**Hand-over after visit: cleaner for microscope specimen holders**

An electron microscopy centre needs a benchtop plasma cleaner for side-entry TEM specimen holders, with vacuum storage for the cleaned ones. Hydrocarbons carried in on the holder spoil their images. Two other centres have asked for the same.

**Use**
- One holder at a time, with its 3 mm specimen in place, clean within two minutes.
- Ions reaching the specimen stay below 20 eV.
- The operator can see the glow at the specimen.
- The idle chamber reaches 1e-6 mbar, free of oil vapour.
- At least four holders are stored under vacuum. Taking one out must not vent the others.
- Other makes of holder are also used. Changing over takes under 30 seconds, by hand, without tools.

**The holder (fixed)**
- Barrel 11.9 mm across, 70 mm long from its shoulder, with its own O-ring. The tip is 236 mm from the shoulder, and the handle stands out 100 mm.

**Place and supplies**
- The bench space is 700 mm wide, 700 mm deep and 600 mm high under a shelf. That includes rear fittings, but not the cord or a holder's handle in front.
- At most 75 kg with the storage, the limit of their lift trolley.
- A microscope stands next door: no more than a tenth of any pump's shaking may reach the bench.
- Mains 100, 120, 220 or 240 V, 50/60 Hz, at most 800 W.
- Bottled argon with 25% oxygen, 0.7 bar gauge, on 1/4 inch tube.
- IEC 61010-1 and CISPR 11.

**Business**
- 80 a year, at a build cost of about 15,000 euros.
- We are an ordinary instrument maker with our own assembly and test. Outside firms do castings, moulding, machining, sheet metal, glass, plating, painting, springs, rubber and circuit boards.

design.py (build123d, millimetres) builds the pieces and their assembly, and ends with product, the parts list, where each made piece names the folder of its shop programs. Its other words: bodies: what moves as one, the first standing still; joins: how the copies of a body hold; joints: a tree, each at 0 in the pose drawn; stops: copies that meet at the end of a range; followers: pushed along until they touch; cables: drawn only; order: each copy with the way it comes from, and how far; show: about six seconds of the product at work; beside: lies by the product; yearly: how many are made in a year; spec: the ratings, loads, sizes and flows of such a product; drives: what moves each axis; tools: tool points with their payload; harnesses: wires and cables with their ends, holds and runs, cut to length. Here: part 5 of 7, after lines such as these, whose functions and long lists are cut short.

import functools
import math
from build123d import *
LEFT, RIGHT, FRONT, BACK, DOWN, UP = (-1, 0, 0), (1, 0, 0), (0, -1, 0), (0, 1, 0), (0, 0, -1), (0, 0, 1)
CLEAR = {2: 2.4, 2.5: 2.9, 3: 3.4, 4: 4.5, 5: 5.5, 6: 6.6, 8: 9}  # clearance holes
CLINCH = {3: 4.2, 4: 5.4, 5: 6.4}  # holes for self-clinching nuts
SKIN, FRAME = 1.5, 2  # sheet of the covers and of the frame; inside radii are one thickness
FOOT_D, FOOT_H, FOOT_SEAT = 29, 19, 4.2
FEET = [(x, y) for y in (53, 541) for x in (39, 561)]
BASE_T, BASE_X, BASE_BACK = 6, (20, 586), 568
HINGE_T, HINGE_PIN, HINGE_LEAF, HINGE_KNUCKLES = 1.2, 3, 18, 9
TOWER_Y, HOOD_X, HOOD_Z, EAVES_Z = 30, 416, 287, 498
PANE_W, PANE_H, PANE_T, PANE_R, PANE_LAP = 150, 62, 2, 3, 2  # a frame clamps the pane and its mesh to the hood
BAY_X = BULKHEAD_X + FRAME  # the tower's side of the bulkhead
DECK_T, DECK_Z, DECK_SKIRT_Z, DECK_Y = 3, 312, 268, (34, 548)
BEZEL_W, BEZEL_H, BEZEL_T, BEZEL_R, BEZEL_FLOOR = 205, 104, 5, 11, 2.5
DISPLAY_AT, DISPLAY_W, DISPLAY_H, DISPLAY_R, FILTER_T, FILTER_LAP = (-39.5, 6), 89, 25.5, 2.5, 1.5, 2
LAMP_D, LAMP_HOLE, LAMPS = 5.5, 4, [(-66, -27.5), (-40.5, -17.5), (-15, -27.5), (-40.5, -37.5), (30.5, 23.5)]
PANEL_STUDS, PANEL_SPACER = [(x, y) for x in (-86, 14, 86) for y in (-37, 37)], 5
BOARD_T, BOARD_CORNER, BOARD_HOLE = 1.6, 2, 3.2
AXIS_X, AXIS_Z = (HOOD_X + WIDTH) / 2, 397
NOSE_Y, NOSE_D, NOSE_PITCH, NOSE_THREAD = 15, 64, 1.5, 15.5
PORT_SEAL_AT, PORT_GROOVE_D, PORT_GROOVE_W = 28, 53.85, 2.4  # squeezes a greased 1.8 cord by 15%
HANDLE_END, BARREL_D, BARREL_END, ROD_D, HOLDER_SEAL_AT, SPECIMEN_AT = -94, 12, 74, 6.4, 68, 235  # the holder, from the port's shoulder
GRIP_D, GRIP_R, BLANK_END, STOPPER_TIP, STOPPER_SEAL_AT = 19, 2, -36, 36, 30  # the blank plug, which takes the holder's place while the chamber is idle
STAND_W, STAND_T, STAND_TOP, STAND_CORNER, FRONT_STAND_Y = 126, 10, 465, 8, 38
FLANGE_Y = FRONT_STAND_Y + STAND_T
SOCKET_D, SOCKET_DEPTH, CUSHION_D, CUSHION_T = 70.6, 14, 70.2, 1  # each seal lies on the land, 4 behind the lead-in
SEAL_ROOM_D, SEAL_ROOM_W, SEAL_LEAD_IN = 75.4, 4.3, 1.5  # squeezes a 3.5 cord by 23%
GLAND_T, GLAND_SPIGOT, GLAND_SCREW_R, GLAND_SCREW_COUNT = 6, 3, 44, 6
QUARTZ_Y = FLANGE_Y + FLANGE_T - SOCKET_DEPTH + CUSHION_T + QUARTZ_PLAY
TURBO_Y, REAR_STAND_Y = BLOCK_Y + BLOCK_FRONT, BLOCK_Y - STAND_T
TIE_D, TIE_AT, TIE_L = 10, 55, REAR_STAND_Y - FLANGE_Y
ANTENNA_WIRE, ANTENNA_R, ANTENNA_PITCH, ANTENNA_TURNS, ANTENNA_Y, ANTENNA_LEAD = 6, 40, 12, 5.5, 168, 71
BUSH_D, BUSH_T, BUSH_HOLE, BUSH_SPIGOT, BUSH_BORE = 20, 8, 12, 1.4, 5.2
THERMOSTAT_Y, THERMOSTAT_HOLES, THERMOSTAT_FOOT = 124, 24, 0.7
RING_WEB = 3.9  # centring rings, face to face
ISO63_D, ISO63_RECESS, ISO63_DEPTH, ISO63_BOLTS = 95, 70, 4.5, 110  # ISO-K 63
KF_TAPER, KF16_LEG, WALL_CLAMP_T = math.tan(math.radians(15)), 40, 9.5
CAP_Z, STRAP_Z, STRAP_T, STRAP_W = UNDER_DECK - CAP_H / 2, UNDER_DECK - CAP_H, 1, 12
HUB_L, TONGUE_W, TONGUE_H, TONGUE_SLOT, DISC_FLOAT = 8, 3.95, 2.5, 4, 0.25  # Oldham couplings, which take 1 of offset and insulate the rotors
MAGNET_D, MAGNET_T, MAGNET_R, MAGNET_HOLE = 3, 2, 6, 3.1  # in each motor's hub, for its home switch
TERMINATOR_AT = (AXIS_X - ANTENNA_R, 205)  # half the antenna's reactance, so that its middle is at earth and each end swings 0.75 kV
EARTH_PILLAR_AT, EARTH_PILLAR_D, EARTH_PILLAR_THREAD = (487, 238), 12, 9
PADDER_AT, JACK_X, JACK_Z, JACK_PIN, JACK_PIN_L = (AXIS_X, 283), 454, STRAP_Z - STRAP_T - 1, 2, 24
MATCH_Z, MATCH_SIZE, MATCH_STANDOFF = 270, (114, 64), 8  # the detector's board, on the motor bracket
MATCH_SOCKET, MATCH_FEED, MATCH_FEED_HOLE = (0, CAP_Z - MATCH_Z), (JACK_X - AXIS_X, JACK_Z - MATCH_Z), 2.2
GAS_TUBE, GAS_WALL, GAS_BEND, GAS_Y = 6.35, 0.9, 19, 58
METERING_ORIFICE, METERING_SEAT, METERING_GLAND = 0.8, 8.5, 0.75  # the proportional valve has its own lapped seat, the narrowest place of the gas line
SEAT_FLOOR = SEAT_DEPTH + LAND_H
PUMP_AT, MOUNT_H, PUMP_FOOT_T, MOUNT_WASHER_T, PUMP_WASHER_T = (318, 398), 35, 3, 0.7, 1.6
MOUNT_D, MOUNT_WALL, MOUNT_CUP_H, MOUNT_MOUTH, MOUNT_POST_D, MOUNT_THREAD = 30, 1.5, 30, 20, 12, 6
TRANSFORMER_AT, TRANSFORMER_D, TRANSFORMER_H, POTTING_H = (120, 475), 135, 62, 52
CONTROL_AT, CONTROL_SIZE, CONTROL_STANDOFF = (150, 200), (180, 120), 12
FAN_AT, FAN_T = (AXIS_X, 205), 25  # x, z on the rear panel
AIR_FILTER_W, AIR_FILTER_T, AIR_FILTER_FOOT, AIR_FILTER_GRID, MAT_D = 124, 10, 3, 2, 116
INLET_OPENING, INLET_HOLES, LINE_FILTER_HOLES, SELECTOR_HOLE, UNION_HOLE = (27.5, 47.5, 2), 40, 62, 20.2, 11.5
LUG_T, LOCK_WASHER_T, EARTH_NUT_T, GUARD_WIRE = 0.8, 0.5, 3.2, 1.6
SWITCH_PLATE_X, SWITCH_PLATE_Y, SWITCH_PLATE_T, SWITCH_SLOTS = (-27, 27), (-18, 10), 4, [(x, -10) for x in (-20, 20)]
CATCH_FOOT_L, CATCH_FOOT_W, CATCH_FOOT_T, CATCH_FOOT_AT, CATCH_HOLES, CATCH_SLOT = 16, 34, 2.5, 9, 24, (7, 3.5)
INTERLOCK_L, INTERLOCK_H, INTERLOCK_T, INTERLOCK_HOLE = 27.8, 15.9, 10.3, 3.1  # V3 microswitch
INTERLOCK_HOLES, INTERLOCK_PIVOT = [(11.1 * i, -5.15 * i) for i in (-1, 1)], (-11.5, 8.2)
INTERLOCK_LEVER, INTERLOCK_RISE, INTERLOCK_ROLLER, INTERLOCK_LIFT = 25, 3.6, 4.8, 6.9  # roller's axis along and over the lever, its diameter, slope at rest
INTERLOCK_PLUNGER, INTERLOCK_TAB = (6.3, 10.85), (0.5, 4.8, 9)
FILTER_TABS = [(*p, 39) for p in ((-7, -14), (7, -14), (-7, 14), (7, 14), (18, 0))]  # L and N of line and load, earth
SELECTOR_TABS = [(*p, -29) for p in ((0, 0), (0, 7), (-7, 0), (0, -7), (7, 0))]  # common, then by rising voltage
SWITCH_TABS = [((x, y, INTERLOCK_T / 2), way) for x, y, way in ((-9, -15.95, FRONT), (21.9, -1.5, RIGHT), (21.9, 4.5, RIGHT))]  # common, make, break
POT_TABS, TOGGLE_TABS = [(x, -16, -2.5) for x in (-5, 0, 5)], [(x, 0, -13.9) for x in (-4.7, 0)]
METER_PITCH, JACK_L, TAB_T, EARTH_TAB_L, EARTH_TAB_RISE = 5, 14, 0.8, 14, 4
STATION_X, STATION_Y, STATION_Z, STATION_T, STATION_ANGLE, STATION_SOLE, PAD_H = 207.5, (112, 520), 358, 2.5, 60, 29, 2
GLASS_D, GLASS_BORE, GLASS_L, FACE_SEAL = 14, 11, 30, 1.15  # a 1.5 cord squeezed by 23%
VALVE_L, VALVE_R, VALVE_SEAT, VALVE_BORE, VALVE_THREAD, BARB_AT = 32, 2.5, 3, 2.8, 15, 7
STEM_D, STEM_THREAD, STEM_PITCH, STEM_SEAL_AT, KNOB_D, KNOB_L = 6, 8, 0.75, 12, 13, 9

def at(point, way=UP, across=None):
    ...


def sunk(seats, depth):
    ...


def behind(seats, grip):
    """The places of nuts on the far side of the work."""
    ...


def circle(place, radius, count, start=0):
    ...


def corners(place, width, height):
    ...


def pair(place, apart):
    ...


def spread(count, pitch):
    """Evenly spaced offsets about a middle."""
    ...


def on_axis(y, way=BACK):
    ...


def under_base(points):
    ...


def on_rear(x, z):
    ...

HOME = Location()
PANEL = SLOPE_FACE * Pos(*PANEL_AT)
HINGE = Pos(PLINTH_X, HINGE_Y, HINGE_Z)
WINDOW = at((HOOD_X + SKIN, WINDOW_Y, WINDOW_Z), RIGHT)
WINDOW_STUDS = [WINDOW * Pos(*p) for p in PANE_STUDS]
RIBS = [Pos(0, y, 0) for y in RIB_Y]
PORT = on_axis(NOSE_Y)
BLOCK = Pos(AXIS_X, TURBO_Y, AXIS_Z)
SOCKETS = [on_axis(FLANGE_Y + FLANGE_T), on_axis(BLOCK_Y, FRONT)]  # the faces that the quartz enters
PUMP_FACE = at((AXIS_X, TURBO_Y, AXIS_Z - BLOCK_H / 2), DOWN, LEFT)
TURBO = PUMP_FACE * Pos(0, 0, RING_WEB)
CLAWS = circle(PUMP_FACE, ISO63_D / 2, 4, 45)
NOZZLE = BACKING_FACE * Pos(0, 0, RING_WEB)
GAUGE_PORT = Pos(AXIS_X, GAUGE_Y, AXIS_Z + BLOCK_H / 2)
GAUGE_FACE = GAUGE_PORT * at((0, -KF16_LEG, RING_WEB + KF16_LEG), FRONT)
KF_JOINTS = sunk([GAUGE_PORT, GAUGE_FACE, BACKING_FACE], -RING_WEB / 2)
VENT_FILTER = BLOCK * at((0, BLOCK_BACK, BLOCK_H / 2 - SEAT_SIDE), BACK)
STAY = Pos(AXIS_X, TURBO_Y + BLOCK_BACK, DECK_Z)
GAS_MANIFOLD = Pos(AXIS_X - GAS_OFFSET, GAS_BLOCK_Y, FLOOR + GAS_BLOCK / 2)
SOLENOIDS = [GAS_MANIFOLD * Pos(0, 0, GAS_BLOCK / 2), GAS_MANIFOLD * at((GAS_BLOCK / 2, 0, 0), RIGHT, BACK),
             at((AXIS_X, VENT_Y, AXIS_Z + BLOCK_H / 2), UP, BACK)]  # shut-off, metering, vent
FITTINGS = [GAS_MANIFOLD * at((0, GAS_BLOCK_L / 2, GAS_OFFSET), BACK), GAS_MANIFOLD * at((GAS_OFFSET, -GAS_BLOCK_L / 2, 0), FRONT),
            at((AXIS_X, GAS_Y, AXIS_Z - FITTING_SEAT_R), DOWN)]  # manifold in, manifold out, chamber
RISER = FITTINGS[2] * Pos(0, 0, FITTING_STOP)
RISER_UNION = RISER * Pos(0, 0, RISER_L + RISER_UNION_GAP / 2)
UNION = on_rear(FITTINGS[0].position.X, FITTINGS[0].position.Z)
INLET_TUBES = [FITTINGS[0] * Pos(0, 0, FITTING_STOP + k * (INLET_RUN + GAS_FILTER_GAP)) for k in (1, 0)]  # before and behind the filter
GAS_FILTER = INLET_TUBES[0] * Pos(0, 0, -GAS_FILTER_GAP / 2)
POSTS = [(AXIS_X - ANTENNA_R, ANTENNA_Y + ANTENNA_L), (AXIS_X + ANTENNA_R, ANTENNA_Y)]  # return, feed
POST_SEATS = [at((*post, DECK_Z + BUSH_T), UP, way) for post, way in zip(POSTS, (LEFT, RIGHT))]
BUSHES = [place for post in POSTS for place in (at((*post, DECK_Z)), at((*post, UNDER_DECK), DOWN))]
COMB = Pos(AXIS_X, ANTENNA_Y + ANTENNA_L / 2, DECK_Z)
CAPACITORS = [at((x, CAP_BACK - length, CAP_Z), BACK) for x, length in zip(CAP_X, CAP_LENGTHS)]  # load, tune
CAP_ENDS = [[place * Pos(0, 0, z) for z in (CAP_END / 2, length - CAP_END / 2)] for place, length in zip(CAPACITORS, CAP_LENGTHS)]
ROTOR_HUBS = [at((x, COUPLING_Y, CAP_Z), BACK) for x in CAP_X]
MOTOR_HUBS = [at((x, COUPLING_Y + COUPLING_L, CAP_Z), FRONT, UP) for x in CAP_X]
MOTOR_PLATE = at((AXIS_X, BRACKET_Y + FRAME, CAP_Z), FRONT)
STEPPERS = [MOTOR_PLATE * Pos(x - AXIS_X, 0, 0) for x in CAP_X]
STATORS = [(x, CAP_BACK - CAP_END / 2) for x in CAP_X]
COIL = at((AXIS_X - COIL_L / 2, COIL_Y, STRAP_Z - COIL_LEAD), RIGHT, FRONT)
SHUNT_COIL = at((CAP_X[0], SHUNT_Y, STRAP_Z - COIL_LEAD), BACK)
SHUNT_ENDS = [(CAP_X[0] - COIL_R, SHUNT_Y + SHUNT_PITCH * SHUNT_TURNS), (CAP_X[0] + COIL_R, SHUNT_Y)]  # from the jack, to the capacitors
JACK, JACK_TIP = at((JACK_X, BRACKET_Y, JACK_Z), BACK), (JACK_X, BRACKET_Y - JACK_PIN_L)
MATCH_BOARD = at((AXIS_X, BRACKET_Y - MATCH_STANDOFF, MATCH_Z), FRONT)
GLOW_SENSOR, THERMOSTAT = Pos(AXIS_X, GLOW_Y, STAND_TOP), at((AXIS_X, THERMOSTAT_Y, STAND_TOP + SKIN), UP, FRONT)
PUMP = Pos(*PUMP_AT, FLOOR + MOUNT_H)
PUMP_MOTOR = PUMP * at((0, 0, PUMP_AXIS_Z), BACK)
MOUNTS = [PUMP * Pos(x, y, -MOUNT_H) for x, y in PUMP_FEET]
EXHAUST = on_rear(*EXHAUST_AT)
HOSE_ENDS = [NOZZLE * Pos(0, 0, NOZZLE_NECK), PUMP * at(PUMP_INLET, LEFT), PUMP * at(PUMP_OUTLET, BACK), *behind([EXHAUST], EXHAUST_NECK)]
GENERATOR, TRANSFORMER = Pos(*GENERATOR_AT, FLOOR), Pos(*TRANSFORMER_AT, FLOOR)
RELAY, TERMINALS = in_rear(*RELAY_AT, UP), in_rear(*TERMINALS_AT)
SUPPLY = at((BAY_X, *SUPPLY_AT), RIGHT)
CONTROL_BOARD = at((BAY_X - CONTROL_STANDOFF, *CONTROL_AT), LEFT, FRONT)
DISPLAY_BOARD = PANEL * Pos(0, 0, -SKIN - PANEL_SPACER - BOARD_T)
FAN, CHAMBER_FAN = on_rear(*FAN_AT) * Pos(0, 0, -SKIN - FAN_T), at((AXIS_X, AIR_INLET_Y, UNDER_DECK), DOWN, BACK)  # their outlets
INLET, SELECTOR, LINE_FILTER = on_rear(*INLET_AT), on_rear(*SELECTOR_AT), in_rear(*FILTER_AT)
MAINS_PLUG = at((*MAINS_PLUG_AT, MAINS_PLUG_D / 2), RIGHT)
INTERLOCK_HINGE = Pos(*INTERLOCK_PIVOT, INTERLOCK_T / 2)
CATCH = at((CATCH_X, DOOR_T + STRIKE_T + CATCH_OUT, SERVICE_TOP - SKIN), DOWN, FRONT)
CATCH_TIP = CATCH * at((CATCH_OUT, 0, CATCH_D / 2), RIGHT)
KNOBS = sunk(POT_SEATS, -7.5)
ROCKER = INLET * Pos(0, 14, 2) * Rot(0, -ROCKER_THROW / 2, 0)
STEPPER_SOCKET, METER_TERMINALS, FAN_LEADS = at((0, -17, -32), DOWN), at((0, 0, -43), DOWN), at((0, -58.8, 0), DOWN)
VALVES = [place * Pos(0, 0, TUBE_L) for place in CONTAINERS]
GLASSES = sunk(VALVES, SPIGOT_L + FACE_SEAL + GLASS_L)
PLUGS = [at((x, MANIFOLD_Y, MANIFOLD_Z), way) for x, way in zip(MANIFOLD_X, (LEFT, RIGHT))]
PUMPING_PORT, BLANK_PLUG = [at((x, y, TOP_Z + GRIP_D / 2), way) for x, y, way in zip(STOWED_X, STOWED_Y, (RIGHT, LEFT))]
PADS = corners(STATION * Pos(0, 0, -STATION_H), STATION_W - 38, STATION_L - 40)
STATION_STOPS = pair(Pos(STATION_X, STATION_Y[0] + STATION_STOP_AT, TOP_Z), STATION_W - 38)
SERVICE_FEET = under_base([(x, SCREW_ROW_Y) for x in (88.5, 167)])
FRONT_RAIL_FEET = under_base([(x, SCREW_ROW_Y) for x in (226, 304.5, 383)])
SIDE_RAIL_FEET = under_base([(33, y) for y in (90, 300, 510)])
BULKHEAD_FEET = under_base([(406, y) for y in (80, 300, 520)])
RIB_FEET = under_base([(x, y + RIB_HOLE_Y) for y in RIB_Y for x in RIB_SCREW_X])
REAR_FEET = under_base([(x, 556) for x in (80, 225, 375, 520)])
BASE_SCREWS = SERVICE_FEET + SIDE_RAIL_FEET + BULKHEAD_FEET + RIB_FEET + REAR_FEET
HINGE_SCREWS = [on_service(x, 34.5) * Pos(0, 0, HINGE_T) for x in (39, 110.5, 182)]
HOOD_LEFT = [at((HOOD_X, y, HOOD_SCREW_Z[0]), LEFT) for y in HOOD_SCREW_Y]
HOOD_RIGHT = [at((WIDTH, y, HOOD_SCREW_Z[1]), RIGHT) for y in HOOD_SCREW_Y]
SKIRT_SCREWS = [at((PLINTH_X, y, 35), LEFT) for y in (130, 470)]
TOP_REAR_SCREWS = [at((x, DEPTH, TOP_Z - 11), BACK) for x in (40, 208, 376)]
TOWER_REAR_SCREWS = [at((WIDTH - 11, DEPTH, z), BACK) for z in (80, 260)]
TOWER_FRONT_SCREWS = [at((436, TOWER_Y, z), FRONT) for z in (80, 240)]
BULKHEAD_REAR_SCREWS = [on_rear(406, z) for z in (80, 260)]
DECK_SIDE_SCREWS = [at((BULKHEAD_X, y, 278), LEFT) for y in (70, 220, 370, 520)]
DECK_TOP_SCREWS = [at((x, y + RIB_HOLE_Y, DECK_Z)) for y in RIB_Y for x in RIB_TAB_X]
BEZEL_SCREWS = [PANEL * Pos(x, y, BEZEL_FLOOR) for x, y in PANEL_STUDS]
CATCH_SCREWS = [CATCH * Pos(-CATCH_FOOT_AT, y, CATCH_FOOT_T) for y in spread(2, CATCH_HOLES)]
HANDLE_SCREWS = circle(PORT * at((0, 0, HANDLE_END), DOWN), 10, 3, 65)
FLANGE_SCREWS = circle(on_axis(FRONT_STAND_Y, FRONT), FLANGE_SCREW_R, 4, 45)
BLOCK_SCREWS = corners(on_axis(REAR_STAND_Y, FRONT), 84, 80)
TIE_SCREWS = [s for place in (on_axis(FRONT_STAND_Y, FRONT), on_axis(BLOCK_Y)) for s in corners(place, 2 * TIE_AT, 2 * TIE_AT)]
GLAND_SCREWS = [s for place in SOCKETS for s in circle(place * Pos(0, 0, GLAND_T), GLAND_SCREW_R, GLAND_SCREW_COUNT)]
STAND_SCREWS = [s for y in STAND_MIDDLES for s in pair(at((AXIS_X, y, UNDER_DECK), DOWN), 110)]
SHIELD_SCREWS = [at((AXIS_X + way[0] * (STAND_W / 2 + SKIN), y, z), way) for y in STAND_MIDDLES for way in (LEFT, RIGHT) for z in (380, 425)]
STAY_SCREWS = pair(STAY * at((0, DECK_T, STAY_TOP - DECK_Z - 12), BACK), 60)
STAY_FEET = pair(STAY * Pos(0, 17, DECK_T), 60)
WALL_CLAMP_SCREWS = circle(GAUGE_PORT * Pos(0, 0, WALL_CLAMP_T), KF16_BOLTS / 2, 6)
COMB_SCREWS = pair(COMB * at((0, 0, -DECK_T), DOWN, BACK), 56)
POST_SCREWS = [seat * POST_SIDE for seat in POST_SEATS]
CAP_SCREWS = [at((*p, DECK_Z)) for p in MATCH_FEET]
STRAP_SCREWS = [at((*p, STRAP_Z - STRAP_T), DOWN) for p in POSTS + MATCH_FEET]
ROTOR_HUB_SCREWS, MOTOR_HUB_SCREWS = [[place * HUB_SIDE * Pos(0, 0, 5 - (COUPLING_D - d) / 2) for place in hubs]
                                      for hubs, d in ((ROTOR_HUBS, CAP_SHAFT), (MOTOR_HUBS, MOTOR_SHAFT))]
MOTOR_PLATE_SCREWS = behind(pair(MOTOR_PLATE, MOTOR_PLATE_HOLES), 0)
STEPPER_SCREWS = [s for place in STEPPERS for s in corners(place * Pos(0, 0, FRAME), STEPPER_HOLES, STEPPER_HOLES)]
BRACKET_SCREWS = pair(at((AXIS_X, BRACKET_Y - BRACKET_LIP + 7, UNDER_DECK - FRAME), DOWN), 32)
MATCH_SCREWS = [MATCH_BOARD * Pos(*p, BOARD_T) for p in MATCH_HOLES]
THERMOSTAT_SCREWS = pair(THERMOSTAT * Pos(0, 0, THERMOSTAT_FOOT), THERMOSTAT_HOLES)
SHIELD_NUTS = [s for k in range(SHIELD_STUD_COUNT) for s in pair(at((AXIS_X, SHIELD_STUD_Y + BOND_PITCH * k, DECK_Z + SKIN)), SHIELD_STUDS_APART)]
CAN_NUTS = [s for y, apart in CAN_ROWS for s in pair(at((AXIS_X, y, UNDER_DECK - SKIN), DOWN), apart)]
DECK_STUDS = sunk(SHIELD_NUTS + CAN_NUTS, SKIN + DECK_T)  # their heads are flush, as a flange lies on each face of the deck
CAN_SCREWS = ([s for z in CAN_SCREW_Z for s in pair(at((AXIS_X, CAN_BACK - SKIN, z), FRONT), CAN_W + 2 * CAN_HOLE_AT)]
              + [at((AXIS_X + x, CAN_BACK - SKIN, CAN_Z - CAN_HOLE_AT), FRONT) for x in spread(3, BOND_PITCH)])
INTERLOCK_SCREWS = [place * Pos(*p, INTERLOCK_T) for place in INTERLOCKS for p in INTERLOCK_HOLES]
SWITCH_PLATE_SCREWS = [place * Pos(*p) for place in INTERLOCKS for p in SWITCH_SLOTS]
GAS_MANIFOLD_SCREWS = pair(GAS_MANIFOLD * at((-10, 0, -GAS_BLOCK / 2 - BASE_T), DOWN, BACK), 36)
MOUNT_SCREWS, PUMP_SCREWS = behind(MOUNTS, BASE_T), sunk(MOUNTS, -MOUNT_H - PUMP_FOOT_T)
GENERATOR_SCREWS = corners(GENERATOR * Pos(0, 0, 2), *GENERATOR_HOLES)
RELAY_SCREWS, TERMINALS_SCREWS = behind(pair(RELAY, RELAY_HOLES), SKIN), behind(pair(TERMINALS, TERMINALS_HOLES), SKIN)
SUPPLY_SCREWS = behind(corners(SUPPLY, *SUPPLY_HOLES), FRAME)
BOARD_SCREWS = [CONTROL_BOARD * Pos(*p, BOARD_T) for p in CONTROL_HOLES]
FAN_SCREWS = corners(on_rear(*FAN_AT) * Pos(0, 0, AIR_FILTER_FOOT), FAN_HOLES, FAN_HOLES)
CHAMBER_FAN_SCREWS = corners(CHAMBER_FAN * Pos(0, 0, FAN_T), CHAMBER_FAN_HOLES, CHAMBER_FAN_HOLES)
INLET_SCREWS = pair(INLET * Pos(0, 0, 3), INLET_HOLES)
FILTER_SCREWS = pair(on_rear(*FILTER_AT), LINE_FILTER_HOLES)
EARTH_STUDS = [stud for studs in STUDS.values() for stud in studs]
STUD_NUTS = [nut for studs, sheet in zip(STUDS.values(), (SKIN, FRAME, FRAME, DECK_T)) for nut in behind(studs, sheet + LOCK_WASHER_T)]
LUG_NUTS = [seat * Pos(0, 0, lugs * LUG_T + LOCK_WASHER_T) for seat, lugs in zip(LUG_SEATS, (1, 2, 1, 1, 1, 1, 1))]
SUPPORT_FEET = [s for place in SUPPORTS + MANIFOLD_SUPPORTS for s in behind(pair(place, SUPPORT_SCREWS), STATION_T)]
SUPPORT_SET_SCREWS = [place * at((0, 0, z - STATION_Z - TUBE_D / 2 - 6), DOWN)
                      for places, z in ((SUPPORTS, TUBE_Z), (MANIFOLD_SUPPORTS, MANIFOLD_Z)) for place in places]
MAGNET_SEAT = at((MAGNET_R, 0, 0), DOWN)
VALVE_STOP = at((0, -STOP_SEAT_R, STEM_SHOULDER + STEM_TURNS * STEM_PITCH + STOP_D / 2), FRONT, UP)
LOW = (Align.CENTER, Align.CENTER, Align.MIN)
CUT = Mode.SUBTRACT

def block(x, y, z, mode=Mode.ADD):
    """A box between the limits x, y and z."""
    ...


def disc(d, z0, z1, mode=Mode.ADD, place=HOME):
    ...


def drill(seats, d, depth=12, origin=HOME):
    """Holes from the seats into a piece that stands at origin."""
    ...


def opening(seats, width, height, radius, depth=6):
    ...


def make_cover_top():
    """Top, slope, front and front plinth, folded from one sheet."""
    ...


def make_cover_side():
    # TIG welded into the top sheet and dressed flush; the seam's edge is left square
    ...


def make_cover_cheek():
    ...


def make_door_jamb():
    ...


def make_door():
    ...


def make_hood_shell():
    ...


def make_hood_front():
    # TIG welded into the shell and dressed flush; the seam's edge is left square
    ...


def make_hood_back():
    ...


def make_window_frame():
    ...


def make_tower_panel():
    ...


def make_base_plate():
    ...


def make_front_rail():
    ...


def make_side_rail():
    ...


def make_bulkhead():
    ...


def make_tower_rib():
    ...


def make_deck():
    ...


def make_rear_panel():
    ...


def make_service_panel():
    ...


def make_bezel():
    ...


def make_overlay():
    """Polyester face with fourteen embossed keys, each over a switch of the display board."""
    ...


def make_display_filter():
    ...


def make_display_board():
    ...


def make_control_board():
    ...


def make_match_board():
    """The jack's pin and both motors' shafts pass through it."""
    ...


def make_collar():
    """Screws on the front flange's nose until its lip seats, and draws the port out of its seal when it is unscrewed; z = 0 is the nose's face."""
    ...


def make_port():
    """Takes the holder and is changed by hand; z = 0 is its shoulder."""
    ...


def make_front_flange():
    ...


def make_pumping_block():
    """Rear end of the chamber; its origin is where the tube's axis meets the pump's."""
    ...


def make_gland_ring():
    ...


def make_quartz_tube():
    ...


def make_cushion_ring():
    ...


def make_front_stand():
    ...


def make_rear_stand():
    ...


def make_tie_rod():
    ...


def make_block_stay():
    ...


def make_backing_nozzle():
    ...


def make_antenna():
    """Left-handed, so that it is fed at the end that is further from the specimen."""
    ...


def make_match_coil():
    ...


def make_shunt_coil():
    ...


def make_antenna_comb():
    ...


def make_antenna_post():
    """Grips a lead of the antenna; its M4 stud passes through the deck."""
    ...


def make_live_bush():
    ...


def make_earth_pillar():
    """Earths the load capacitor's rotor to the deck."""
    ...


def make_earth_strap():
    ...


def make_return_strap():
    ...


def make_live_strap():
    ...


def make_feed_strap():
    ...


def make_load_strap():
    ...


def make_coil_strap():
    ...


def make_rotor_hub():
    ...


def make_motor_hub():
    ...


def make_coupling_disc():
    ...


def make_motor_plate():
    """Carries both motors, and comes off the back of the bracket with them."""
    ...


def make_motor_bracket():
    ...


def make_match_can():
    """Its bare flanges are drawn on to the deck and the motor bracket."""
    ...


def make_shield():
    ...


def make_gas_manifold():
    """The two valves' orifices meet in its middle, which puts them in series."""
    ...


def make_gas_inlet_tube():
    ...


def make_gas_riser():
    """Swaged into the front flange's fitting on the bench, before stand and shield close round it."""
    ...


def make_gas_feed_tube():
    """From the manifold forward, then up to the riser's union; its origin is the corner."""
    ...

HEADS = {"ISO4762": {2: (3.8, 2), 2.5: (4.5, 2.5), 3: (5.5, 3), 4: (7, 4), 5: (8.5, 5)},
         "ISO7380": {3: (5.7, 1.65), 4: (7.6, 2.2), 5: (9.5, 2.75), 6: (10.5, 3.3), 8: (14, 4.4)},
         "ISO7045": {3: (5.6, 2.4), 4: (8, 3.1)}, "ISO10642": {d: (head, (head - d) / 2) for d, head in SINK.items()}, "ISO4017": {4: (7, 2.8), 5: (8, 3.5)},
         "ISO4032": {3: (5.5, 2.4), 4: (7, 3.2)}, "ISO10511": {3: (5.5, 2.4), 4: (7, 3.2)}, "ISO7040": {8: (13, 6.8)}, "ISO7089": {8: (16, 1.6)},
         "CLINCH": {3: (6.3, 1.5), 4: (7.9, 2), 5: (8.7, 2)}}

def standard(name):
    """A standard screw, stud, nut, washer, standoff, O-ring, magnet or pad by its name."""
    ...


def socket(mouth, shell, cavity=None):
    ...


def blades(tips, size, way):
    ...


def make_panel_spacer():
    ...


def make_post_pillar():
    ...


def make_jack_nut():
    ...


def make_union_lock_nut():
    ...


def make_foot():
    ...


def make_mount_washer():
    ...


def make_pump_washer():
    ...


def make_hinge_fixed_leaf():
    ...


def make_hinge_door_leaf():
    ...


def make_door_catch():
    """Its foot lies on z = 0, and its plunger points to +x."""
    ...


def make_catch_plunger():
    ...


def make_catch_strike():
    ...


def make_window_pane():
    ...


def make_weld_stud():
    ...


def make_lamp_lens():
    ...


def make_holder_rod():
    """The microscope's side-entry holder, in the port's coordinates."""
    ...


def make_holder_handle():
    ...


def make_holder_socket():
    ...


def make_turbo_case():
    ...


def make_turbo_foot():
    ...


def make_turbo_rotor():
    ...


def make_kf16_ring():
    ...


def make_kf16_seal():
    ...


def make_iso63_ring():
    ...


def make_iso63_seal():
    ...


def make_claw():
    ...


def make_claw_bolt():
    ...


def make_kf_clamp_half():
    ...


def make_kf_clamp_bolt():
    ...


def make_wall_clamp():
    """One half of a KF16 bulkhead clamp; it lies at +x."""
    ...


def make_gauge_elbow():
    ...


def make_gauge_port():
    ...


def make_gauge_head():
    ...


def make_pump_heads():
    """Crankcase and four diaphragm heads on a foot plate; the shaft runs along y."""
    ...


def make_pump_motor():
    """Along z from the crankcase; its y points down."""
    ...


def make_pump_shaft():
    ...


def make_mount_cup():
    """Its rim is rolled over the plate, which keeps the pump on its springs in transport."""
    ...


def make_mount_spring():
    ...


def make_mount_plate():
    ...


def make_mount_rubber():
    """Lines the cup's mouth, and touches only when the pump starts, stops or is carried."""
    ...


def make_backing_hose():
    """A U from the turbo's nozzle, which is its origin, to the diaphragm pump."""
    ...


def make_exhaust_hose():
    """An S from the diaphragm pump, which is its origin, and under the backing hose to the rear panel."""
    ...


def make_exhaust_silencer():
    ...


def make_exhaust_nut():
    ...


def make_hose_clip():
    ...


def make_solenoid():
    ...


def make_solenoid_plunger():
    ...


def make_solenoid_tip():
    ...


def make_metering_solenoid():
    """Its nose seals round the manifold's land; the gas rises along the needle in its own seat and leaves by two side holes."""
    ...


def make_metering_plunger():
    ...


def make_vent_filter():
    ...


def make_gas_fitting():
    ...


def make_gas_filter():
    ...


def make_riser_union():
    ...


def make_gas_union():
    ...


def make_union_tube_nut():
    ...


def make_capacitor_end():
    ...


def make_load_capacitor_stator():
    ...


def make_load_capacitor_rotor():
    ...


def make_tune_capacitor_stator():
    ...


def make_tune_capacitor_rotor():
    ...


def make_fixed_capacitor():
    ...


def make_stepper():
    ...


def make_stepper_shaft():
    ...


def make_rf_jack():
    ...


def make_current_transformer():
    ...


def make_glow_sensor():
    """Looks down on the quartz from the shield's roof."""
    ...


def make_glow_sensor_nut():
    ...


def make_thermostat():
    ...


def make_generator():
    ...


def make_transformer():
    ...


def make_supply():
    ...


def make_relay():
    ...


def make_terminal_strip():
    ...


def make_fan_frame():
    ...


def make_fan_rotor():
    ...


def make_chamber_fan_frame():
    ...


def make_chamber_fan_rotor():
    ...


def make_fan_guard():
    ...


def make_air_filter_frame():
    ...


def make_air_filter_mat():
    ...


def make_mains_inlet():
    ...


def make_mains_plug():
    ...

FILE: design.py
def make_mains_rocker():
    with BuildPart() as rocker:
        with BuildSketch(Plane.XZ):
            Polygon((-8.2, -3), (8.2, -3), (8.8, 3.2), (0, 1.8), (-8.8, 3.2), align=None)
        extrude(amount=6.3, both=True)
    return rocker.part


def make_voltage_selector():
    with BuildPart() as selector:
        disc(25, 0, 3)
        disc(20, -22, 0)
        block((-6, 6), (-0.75, 0.75), (1.5, 3), CUT)
        blades(SELECTOR_TABS, (4.8, TAB_T, 7), DOWN)
    return selector.part


def make_line_filter():
    with BuildPart() as can:
        Box(50, 45, 30, align=LOW)
        fillet(can.edges().filter_by(Axis.Z), 4)
        Box(72, 20, 1, align=LOW)
        blades(FILTER_TABS, (6.3, TAB_T, 9), UP)
        drill(pair(Pos(0, 0, 1), LINE_FILTER_HOLES), CLEAR[4])
    return can.part


def make_interlock_case():
    with BuildPart() as case:
        Box(INTERLOCK_L, INTERLOCK_H, INTERLOCK_T, align=LOW)
        fillet(case.edges().filter_by(Axis.Z), 1)
        with Locations(*[INTERLOCK_HINGE * Pos(0, 0, z) for z in spread(2, INTERLOCK_T - 2.4)]):
            Box(3, 2, 2.4)  # ears that hold the lever's pin
        with Locations(INTERLOCK_HINGE):
            Cylinder(0.8, INTERLOCK_T - 2, mode=CUT)
        drill([Pos(*p, INTERLOCK_T) for p in INTERLOCK_HOLES], INTERLOCK_HOLE)
        drill([at((*INTERLOCK_PLUNGER, INTERLOCK_T / 2), BACK)], 4, 9)
        for tip, way in SWITCH_TABS:
            blades([tip], INTERLOCK_TAB, way)
    return case.part


def make_interlock_lever():
    arm = INTERLOCK_HINGE * Rot(0, 0, INTERLOCK_LIFT)
    roller = arm * Pos(INTERLOCK_LEVER, INTERLOCK_RISE)
    with BuildPart() as lever:
        with Locations(arm):
            Cylinder(0.7, INTERLOCK_T - 2.2)  # the pin that it swings on
            with Locations((INTERLOCK_LEVER / 2, 0.65)):
                Box(INTERLOCK_LEVER, 0.5, 4.4)
        with Locations(*[roller * Pos(0, -1.5, z) for z in spread(2, 3.9)]):
            Box(3, 3.4, 0.5)  # cheeks
        with Locations(roller):
            Cylinder(INTERLOCK_ROLLER / 2, 3.2)
            Cylinder(0.8, 5)
        disc(3, -4, 0, place=at((*INTERLOCK_PLUNGER, INTERLOCK_T / 2), BACK))  # the plunger, which follows the lever
    return lever.part


def make_meter():
    with BuildPart() as meter:
        block((-24, 24), (-12, 12), (0, 4))
        block((-22.3, 22.3), (-10.9, 10.9), (-36, 0))
        socket(METER_TERMINALS, (3 * METER_PITCH + 1, 10, 7))
        drill([METER_TERMINALS * Pos(k * METER_PITCH, 0, 0) for k in (-1, 0, 1)], 2.6, 6)
        opening([Pos(0, 0, 4)], 36, 12, 0.5, 0.6)
        for side in (-1, 1):  # snaps
            with BuildSketch(Plane.XZ):
                Polygon((22 * side, -SKIN - 0.05), (23.1 * side, -SKIN - 0.05), (22 * side, -9), align=None)
            extrude(amount=4, both=True)
    return meter.part


def make_potentiometer():
    with BuildPart() as body:
        disc(16.5, -8.5, 0)
        disc(7, 0, 7)
        block((7.2, 8.2), (-1, 1), (-1, 1.4))  # locating tab
        block((-7.5, 7.5), (-12, 0), (-3, -1.5))
        for x, y, z in POT_TABS:
            block((x - 1, x + 1), (y - 1.5, -11), (z, z + 0.5))
        disc(6.06, -1.5, 7, CUT)
    return body.part


def make_potentiometer_shaft():
    with BuildPart() as shaft:
        disc(6, -1.4, 20)
        block((-3, 3), (1.5, 3), (10, 20), CUT)
    return shaft.part


def make_knob():
    with BuildPart() as knob:
        disc(15, 0, 16)
        chamfer(knob.edges().group_by(Axis.Z)[-1], 0.8)
        drill(circle(Pos(0, 0, 16), 7.7, 18), 1.2, 7)  # knurl
        disc(12, 0, 2.5, CUT)
        disc(6.04, 0, 13, CUT)
        block((-0.3, 0.3), (2, 7.5), (15.6, 16), CUT)  # pointer
        drill([at((0, 7.5, 6), BACK)], 3, 7.5)
    return knob.part


def make_toggle_case():
    with BuildPart() as case:
        block((-6.6, 6.6), (-3.95, 3.95), (-9.7, 0))
        disc(6, 0, 9)
        disc(4.1, 4.8, 9, CUT)
        blades(TOGGLE_TABS, (TAB_T, 2, 5), DOWN)
    return case.part


def make_toggle_lever():
    with BuildPart() as lever:
        Sphere(2)
        Cone(1.1, 1.5, 12.5, align=LOW)
    return lever.part


# ======== Standard parts

CLINCHED = {  # sheet: {thread: places of its nuts}
    "Front rail-1": {4: behind(FRONT_RAIL_FEET, BASE_T + SKIN)},
    "Cover top-1": {5: behind(STATION_STOPS, SKIN)},
    "Side rail-1": {4: behind(SIDE_RAIL_FEET, BASE_T + SKIN) + behind(SKIRT_SCREWS, 2 * SKIN)},
    "Bulkhead-1": {4: behind(BULKHEAD_FEET, BASE_T + FRAME) + behind(HOOD_LEFT, BAY_X - HOOD_X) + behind(BULKHEAD_REAR_SCREWS, SKIN + FRAME)},
    "Tower rib-1": {4: behind(RIB_FEET[:3], BASE_T + FRAME) + behind(DECK_TOP_SCREWS[:2], DECK_T + FRAME) + behind(TOWER_FRONT_SCREWS, SKIN + FRAME)},
    "Tower rib-2": {4: behind(RIB_FEET[3:], BASE_T + FRAME) + behind(DECK_TOP_SCREWS[2:], DECK_T + FRAME)},
    "Rear panel-1": {3: behind(INLET_SCREWS, 3 + SKIN),
                     4: behind(REAR_FEET, BASE_T + SKIN) + behind(TOP_REAR_SCREWS + TOWER_REAR_SCREWS, 2 * SKIN)
                     + behind(SWITCH_PLATE_SCREWS[:2], SWITCH_PLATE_T + SKIN)},
    "Service panel-1": {3: behind(CATCH_SCREWS, CATCH_FOOT_T + SKIN), 4: behind(SERVICE_FEET, BASE_T + SKIN), 5: behind(HINGE_SCREWS, HINGE_T + SKIN)},
    "Shield-1": {3: behind(THERMOSTAT_SCREWS, THERMOSTAT_FOOT + SKIN), 4: behind(SWITCH_PLATE_SCREWS[2:], SWITCH_PLATE_T + SKIN)},
    "Motor bracket-1": {3: behind(MOTOR_PLATE_SCREWS, 2 * FRAME) + behind(CAN_SCREWS, SKIN + FRAME)},
    "Deck-1": {5: behind(STAY_FEET, 2 * DECK_T),
               4: behind(HOOD_RIGHT, SKIN + DECK_T) + behind(DECK_SIDE_SCREWS + BRACKET_SCREWS, FRAME + DECK_T)
               + behind(CHAMBER_FAN_SCREWS, FAN_T + DECK_T)},
}
COVER_SCREWS, TOWER_SCREWS = SKIRT_SCREWS + TOP_REAR_SCREWS, TOWER_FRONT_SCREWS + TOWER_REAR_SCREWS
GLASS_SEALS = [sunk(GLASSES, FACE_SEAL / 2), sunk(GLASSES, -GLASS_L - FACE_SEAL / 2)]

STANDARD = {  # name: (what is bought, places)
    **{f"Clinch nut M{d}": (f"CLINCH M{d}", [place for nuts in CLINCHED.values() for place in nuts.get(d, [])]) for d in CLINCH},
    "Foot screw": ("ISO7380 M5x10", sunk(under_base(FEET), -FOOT_SEAT)),
    "Base screw": ("ISO4762 M4x10", BASE_SCREWS),
    "Frame screw": ("ISO7380 M4x8", BULKHEAD_REAR_SCREWS + DECK_SIDE_SCREWS + DECK_TOP_SCREWS + SHIELD_SCREWS + BRACKET_SCREWS + SWITCH_PLATE_SCREWS),
    "Unit screw": ("ISO7380 M4x8", GENERATOR_SCREWS + CAP_SCREWS + STRAP_SCREWS),
    "Cover screw": ("ISO7380 M4x8", COVER_SCREWS + TOWER_SCREWS),
    "Cover bolt": ("ISO4017 M4x10", FRONT_RAIL_FEET),  # a spanner reaches them between base and bench
    "Hood screw": ("ISO7045 M4x8", HOOD_LEFT + HOOD_RIGHT),
    "Window nut": ("ISO4032 M3", sunk(WINDOW_STUDS, -PANE_T - SKIN)),
    "Hinge screw": ("ISO7380 M5x8", HINGE_SCREWS),
    "Bezel screw": ("ISO10642 M3x16", BEZEL_SCREWS),
    "Display nut": ("ISO4032 M3", behind(BEZEL_SCREWS, BEZEL_FLOOR + SKIN + PANEL_SPACER + BOARD_T)),
    "Board standoff": (f"STANDOFF M3x{CONTROL_STANDOFF}", sunk(BOARD_SCREWS, BOARD_T + CONTROL_STANDOFF)),
    "Match standoff": (f"STANDOFF M3x{MATCH_STANDOFF}", sunk(MATCH_SCREWS, BOARD_T + MATCH_STANDOFF)),
    "Pan screw": ("ISO7045 M3x6", BOARD_SCREWS + CATCH_SCREWS + MATCH_SCREWS + THERMOSTAT_SCREWS + MOTOR_PLATE_SCREWS),
    "Can screw": ("ISO4762 M3x6", CAN_SCREWS),
    "Deck stud": ("STUD M3x10", DECK_STUDS),
    "Deck nut": ("ISO10511 M3", SHIELD_NUTS + CAN_NUTS),
    "Rear unit screw": ("ISO7380 M4x10", FILTER_SCREWS + RELAY_SCREWS + TERMINALS_SCREWS),
    "Supply screw": ("ISO7045 M4x5", SUPPLY_SCREWS),
    "Fan screw": ("ISO7380 M4x40", FAN_SCREWS),
    "Chamber fan screw": ("ISO7380 M4x30", CHAMBER_FAN_SCREWS),
    "Inlet screw": ("ISO10642 M3x8", INLET_SCREWS),
    "Earth stud": ("ISO7380 M4x12", EARTH_STUDS),
    "Earth nut": ("ISO4032 M4", STUD_NUTS + LUG_NUTS),
    "Rear panel nut": ("ISO10511 M4", behind(FAN_SCREWS, AIR_FILTER_FOOT + SKIN + FAN_T + GUARD_WIRE) + behind(FILTER_SCREWS, SKIN + 1)
                       + behind(RELAY_SCREWS + TERMINALS_SCREWS, SKIN + 3)),
    "Interlock screw": ("ISO4762 M3x14", INTERLOCK_SCREWS),
    "Transformer bolt": ("ISO7380 M8x70", behind([TRANSFORMER], BASE_T)),
    "Transformer washer": ("ISO7089 M8", sunk([TRANSFORMER], -POTTING_H)),
    "Transformer nut": ("ISO7040 M8", sunk([TRANSFORMER], -POTTING_H - HEADS["ISO7089"][8][1])),
    "Mount screw": ("ISO7380 M6x12", sunk(MOUNT_SCREWS, -MOUNT_WASHER_T)),
    "Pump screw": ("ISO7380 M6x10", sunk(PUMP_SCREWS, -PUMP_WASHER_T)),
    "Knob set screw": ("ISO4026 M3x5", [knob * at((0, 6.5, 6), BACK) for knob in KNOBS]),
    "Chamber screw": ("ISO4762 M5x20", FLANGE_SCREWS + BLOCK_SCREWS + TIE_SCREWS),
    "Gland screw": ("ISO4762 M4x12", GLAND_SCREWS),
    "Stand screw": ("ISO4762 M5x12", STAND_SCREWS + STAY_SCREWS + STAY_FEET),
    "Wall clamp screw": ("ISO4017 M5x16", WALL_CLAMP_SCREWS),
    "Comb screw": ("ISO7380 M4x16", COMB_SCREWS),
    "Antenna set screw": ("ISO4026 M4x4", POST_SCREWS),
    "Coupling set screw": ("ISO4026 M3x5", ROTOR_HUB_SCREWS + MOTOR_HUB_SCREWS),
    "Home magnet": (f"MAGNET {MAGNET_D}x{MAGNET_T}", sunk([place * MAGNET_SEAT for place in MOTOR_HUBS], MAGNET_T)),
    "Stepper screw": ("ISO10642 M2.5x4", STEPPER_SCREWS),
    "Gas manifold screw": ("ISO7380 M4x16", GAS_MANIFOLD_SCREWS),
    "Handle screw": ("ISO4762 M2x6", HANDLE_SCREWS),
    "Post screw": ("ISO7380 M3x8", SUPPORT_FEET),
    "Post set screw": ("ISO4026 M4x6", SUPPORT_SET_SCREWS),
    "Stem stop screw": ("ISO4762 M2.5x4", [place * VALVE_STOP for place in VALVES]),
    "Station pad": (f"FOOT 12x{PAD_H}", PADS),
    "Station stop screw": ("ISO4762 M5x8", STATION_STOPS),
    "Quartz seal": ("ORING 70x3.5", sunk(SOCKETS, GLAND_SPIGOT + SEAL_ROOM_W - 1.95)),
    "Port seal": ("ORING 50.5x1.8", [on_axis(NOSE_Y + PORT_SEAL_AT, FRONT)]),
    "Holder seal": ("ORING 9.5x1.5", sunk([PORT], -HOLDER_SEAL_AT)),
    "Stopper seal": ("ORING 9.5x1.5", sunk([PUMPING_PORT, BLANK_PLUG], -STOPPER_SEAL_AT)),
    "Solenoid seal": ("ORING 15x1.5", sunk(SOLENOIDS, -FACE_SEAL / 2)),
    "Fitting seal": ("ORING 10x1.5", sunk(FITTINGS, -FACE_SEAL / 2)),
    "Glass seal": ("ORING 11x1.5", GLASS_SEALS[0] + GLASS_SEALS[1]),
    "Stem seal": ("ORING 3.5x1.5", behind(VALVES, -STEM_SEAL_AT)),
    "Seat seal": ("ORING 2x1.5", behind(VALVES, -VALVE_SEAT - FACE_SEAL / 2)),
    "Metering seal": ("ORING 3x1", sunk(SOLENOIDS[1:2], SEAT_FLOOR - METERING_GLAND / 2)),
    "Plug seal": ("ORING 10x1.5", sunk(PLUGS, FACE_SEAL / 2)),
}


def placed(piece, places):
    return [place * piece for place in places]


def fitted(name):
    bought, places = STANDARD[name]
    return placed(standard(bought), places)


if __name__ == "__main__":
    assembly = Compound(children=[
        HOME * make_base_plate(),  # Base plate-1
        *placed(make_foot(), [Pos(*p) for p in FEET]),  # Foot
        HOME * make_front_rail(),  # Front rail-1
        HOME * make_side_rail(),  # Side rail-1
        HOME * make_bulkhead(),  # Bulkhead-1
        *placed(make_tower_rib(), RIBS),  # Tower rib
        HOME * make_deck(),  # Deck-1
        HOME * make_rear_panel(),  # Rear panel-1
        HOME * make_service_panel(),  # Service panel-1
        HOME * make_cover_top(),  # Cover top-1
        HOME * make_cover_side(),  # Cover side-1
        HOME * make_cover_cheek(),  # Cover cheek-1
        HOME * make_door_jamb(),  # Door jamb-1
        HOME * make_door(),  # Door-1
        HINGE * make_hinge_fixed_leaf(),  # Hinge fixed leaf-1
        HINGE * make_hinge_door_leaf(),  # Hinge door leaf-1
        CATCH * make_door_catch(),  # Door catch-1
        CATCH_TIP * make_catch_plunger(),  # Catch plunger-1
        CATCH_TIP * make_catch_strike(),  # Catch strike-1
        HOME * make_tower_panel(),  # Tower panel-1
        HOME * make_hood_shell(),  # Hood shell-1
        HOME * make_hood_front(),  # Hood front-1
        HOME * make_hood_back(),  # Hood back-1
        WINDOW * make_window_pane(),  # Window pane-1
        WINDOW * Pos(0, 0, PANE_T) * make_window_frame(),  # Window frame-1
        *placed(make_weld_stud(), WINDOW_STUDS),  # Weld stud
        PANEL * make_bezel(),  # Bezel-1
        PANEL * Pos(0, 0, BEZEL_FLOOR) * make_overlay(),  # Overlay-1
        PANEL * Pos(*DISPLAY_AT, BEZEL_FLOOR - FILTER_T) * make_display_filter(),  # Display filter-1
        *placed(make_lamp_lens(), [PANEL * Pos(*p) for p in LAMPS[:4]]),  # Lamp lens
        PANEL * Pos(*LAMPS[4]) * make_lamp_lens(),  # Delay lens-1
        *placed(make_panel_spacer(), behind(BEZEL_SCREWS, BEZEL_FLOOR + SKIN)),  # Panel spacer
        DISPLAY_BOARD * make_display_board(),  # Display board-1
        CONTROL_BOARD * make_control_board(),  # Control board-1

        PORT * make_collar(),  # Collar-1
        PORT * make_port(),  # Port-1
        PORT * make_front_flange(),  # Front flange-1
        BLOCK * make_pumping_block(),  # Pumping block-1
        *placed(make_gland_ring(), SOCKETS),  # Gland ring

        *placed(make_cushion_ring(), sunk(SOCKETS, SOCKET_DEPTH)),  # Cushion ring
        on_axis(QUARTZ_Y) * make_quartz_tube(),  # Quartz tube-1
        on_axis(FRONT_STAND_Y) * make_front_stand(),  # Front stand-1
        on_axis(REAR_STAND_Y) * make_rear_stand(),  # Rear stand-1
        *placed(make_tie_rod(), corners(on_axis(FLANGE_Y), 2 * TIE_AT, 2 * TIE_AT)),  # Tie rod
        STAY * make_block_stay(),  # Block stay-1
        HOME * make_shield(),  # Shield-1
        GLOW_SENSOR * make_glow_sensor(),  # Glow sensor-1
        GLOW_SENSOR * Pos(0, 0, SKIN) * make_glow_sensor_nut(),  # Glow sensor nut-1
        THERMOSTAT * make_thermostat(),  # Thermostat-1
        PORT * make_holder_rod(),  # Holder rod-1
        PORT * make_holder_handle(),  # Holder handle-1
        PORT * make_holder_socket(),  # Holder socket-1

        TURBO * make_turbo_case(),  # Turbo case-1
        TURBO * make_turbo_foot(),  # Turbo foot-1
        TURBO * make_turbo_rotor(),  # Turbo rotor-1
        PUMP_FACE * Pos(0, 0, RING_WEB / 2) * make_iso63_ring(),  # Turbo ring-1
        PUMP_FACE * Pos(0, 0, RING_WEB / 2) * make_iso63_seal(),  # Turbo seal-1
        *placed(make_claw(), CLAWS),  # Claw
        *placed(make_claw_bolt(), circle(PUMP_FACE, ISO63_BOLTS / 2, 4, 45)),  # Claw bolt
        *placed(make_kf16_ring(), KF_JOINTS),  # KF ring
        *placed(make_kf16_seal(), KF_JOINTS),  # KF seal
        *placed(make_kf_clamp_half(), KF_JOINTS[1:] + behind(KF_JOINTS[1:], 0)),  # KF clamp half
        *placed(make_kf_clamp_bolt(), KF_JOINTS[1:]),  # KF clamp bolt
        *placed(make_wall_clamp(), circle(GAUGE_PORT, 0, 2)),  # Wall clamp
        GAUGE_PORT * at((0, 0, RING_WEB + KF16_LEG), UP, FRONT) * make_gauge_elbow(),  # Gauge elbow-1
        GAUGE_FACE * Pos(0, 0, RING_WEB) * make_gauge_port(),  # Gauge port-1
        GAUGE_FACE * Pos(0, 0, RING_WEB) * make_gauge_head(),  # Gauge head-1
        NOZZLE * make_backing_nozzle(),  # Backing nozzle-1
        Pos(HOSE_ENDS[0].position) * make_backing_hose(),  # Backing hose-1
        Pos(HOSE_ENDS[2].position) * make_exhaust_hose(),  # Exhaust hose-1
        EXHAUST * make_exhaust_silencer(),  # Exhaust silencer-1
        *placed(make_exhaust_nut(), behind([EXHAUST], SKIN)),  # Exhaust nut
        *placed(make_hose_clip(), sunk(HOSE_ENDS, -2)),  # Hose clip
        PUMP * make_pump_heads(),  # Pump heads-1
        PUMP_MOTOR * make_pump_motor(),  # Pump motor-1
        PUMP_MOTOR * make_pump_shaft(),  # Pump shaft-1
        *placed(make_mount_cup(), MOUNTS),  # Mount cup
        *placed(make_mount_spring(), sunk(MOUNTS, -MOUNT_WALL)),  # Mount spring
        *placed(make_mount_plate(), MOUNTS),  # Mount plate
        *placed(make_mount_rubber(), MOUNTS),  # Mount rubber
        *placed(make_mount_washer(), MOUNT_SCREWS),  # Mount washer
        *placed(make_pump_washer(), PUMP_SCREWS),  # Pump washer

        at((AXIS_X, ANTENNA_Y, AXIS_Z), BACK, LEFT) * make_antenna(),  # Antenna-1
        COMB * make_antenna_comb(),  # Antenna comb-1
        *placed(make_antenna_post(), POST_SEATS),  # Antenna post
        *placed(make_live_bush(), BUSHES),  # Live bush
        *placed(make_post_pillar(), behind(POST_SEATS, 2 * BUSH_T + DECK_T)),  # Post pillar
        *placed(make_capacitor_end(), CAP_ENDS[0]),  # Load capacitor end
        CAPACITORS[0] * make_load_capacitor_stator(),  # Load capacitor stator-1
        CAPACITORS[0] * make_load_capacitor_rotor(),  # Load capacitor rotor-1
        *placed(make_capacitor_end(), CAP_ENDS[1]),  # Tune capacitor end
        CAPACITORS[1] * make_tune_capacitor_stator(),  # Tune capacitor stator-1
        CAPACITORS[1] * make_tune_capacitor_rotor(),  # Tune capacitor rotor-1
        Pos(*PADDER_AT, STRAP_Z) * make_fixed_capacitor(),  # Padder-1
        Pos(*TERMINATOR_AT, STRAP_Z) * make_fixed_capacitor(),  # Terminating capacitor-1
        Pos(*EARTH_PILLAR_AT, STRAP_Z) * make_earth_pillar(),  # Earth pillar-1
        COIL * make_match_coil(),  # Match coil-1
        SHUNT_COIL * make_shunt_coil(),  # Shunt coil-1
        Pos(*EARTH_PILLAR_AT, STRAP_Z - STRAP_T) * make_earth_strap(),  # Earth strap-1
        Pos(*POSTS[0], STRAP_Z - STRAP_T) * make_return_strap(),  # Return strap-1
        Pos(*POSTS[1], STRAP_Z - STRAP_T) * make_live_strap(),  # Live strap-1
        Pos(*SHUNT_ENDS[0], STRAP_Z - STRAP_T) * make_feed_strap(),  # Feed strap-1
        Pos(*PADDER_AT, STRAP_Z - STRAP_T) * make_load_strap(),  # Load strap-1
        Pos(*STATORS[1], STRAP_Z - STRAP_T) * make_coil_strap(),  # Coil strap-1
        *placed(make_rotor_hub(), ROTOR_HUBS),  # Rotor hub
        *placed(make_coupling_disc(), sunk(ROTOR_HUBS, -HUB_L - DISC_FLOAT)),  # Coupling disc
        *placed(make_motor_hub(), MOTOR_HUBS),  # Motor hub
        MOTOR_PLATE * make_motor_plate(),  # Motor plate-1
        *placed(make_stepper(), STEPPERS),  # Stepper
        *placed(make_stepper_shaft(), STEPPERS),  # Stepper shaft
        HOME * make_motor_bracket(),  # Motor bracket-1
        JACK * make_rf_jack(),  # RF jack-1
        *placed(make_jack_nut(), behind([JACK], FRAME)),  # Jack nut
        MATCH_BOARD * make_match_board(),  # Match board-1
        MATCH_BOARD * Pos(*MATCH_FEED, BOARD_T) * make_current_transformer(),  # Current transformer-1
        HOME * make_match_can(),  # Match can-1
        GENERATOR * make_generator(),  # RF generator-1

        GAS_MANIFOLD * make_gas_manifold(),  # Gas manifold-1
        *placed(make_solenoid(), SOLENOIDS[::2]),  # Solenoid
        *placed(make_solenoid_plunger(), SOLENOIDS[::2]),  # Solenoid plunger
        *placed(make_solenoid_tip(), SOLENOIDS[::2]),  # Solenoid tip
        SOLENOIDS[1] * make_metering_solenoid(),  # Metering solenoid-1
        SOLENOIDS[1] * make_metering_plunger(),  # Metering plunger-1
        VENT_FILTER * make_vent_filter(),  # Vent filter-1
        *placed(make_gas_fitting(), FITTINGS),  # Gas fitting
        *placed(make_gas_inlet_tube(), INLET_TUBES),  # Gas inlet tube
        GAS_FILTER * make_gas_filter(),  # Gas filter-1
        Pos(AXIS_X, GAS_Y, FITTINGS[1].position.Z) * make_gas_feed_tube(),  # Gas feed tube-1
        RISER * make_gas_riser(),  # Gas riser-1
        RISER_UNION * make_riser_union(),  # Riser union-1
        UNION * make_gas_union(),  # Gas union-1
        *placed(make_union_lock_nut(), behind([UNION], SKIN)),  # Union lock nut
        *placed(make_union_tube_nut(), behind([UNION], 10)),  # Union tube nut

        TRANSFORMER * make_transformer(),  # Transformer-1
        SUPPLY * make_supply(),  # Power supply-1
        RELAY * make_relay(),  # Pump relay-1
        TERMINALS * make_terminal_strip(),  # Terminal strip-1
        FAN * make_fan_frame(),  # Fan frame-1
        FAN * make_fan_rotor(),  # Fan rotor-1
        FAN * Rot(180, 0, 0) * make_fan_guard(),  # Fan guard-1
        CHAMBER_FAN * make_chamber_fan_frame(),  # Chamber fan frame-1
        CHAMBER_FAN * make_chamber_fan_rotor(),  # Chamber fan rotor-1
        on_rear(*FAN_AT) * make_air_filter_frame(),  # Air filter frame-1
        on_rear(*FAN_AT) * make_air_filter_mat(),  # Air filter mat-1
        INLET * make_mains_inlet(),  # Mains inlet-1
        ROCKER * make_mains_rocker(),  # Mains rocker-1
        MAINS_PLUG * make_mains_plug(),  # Mains plug-1
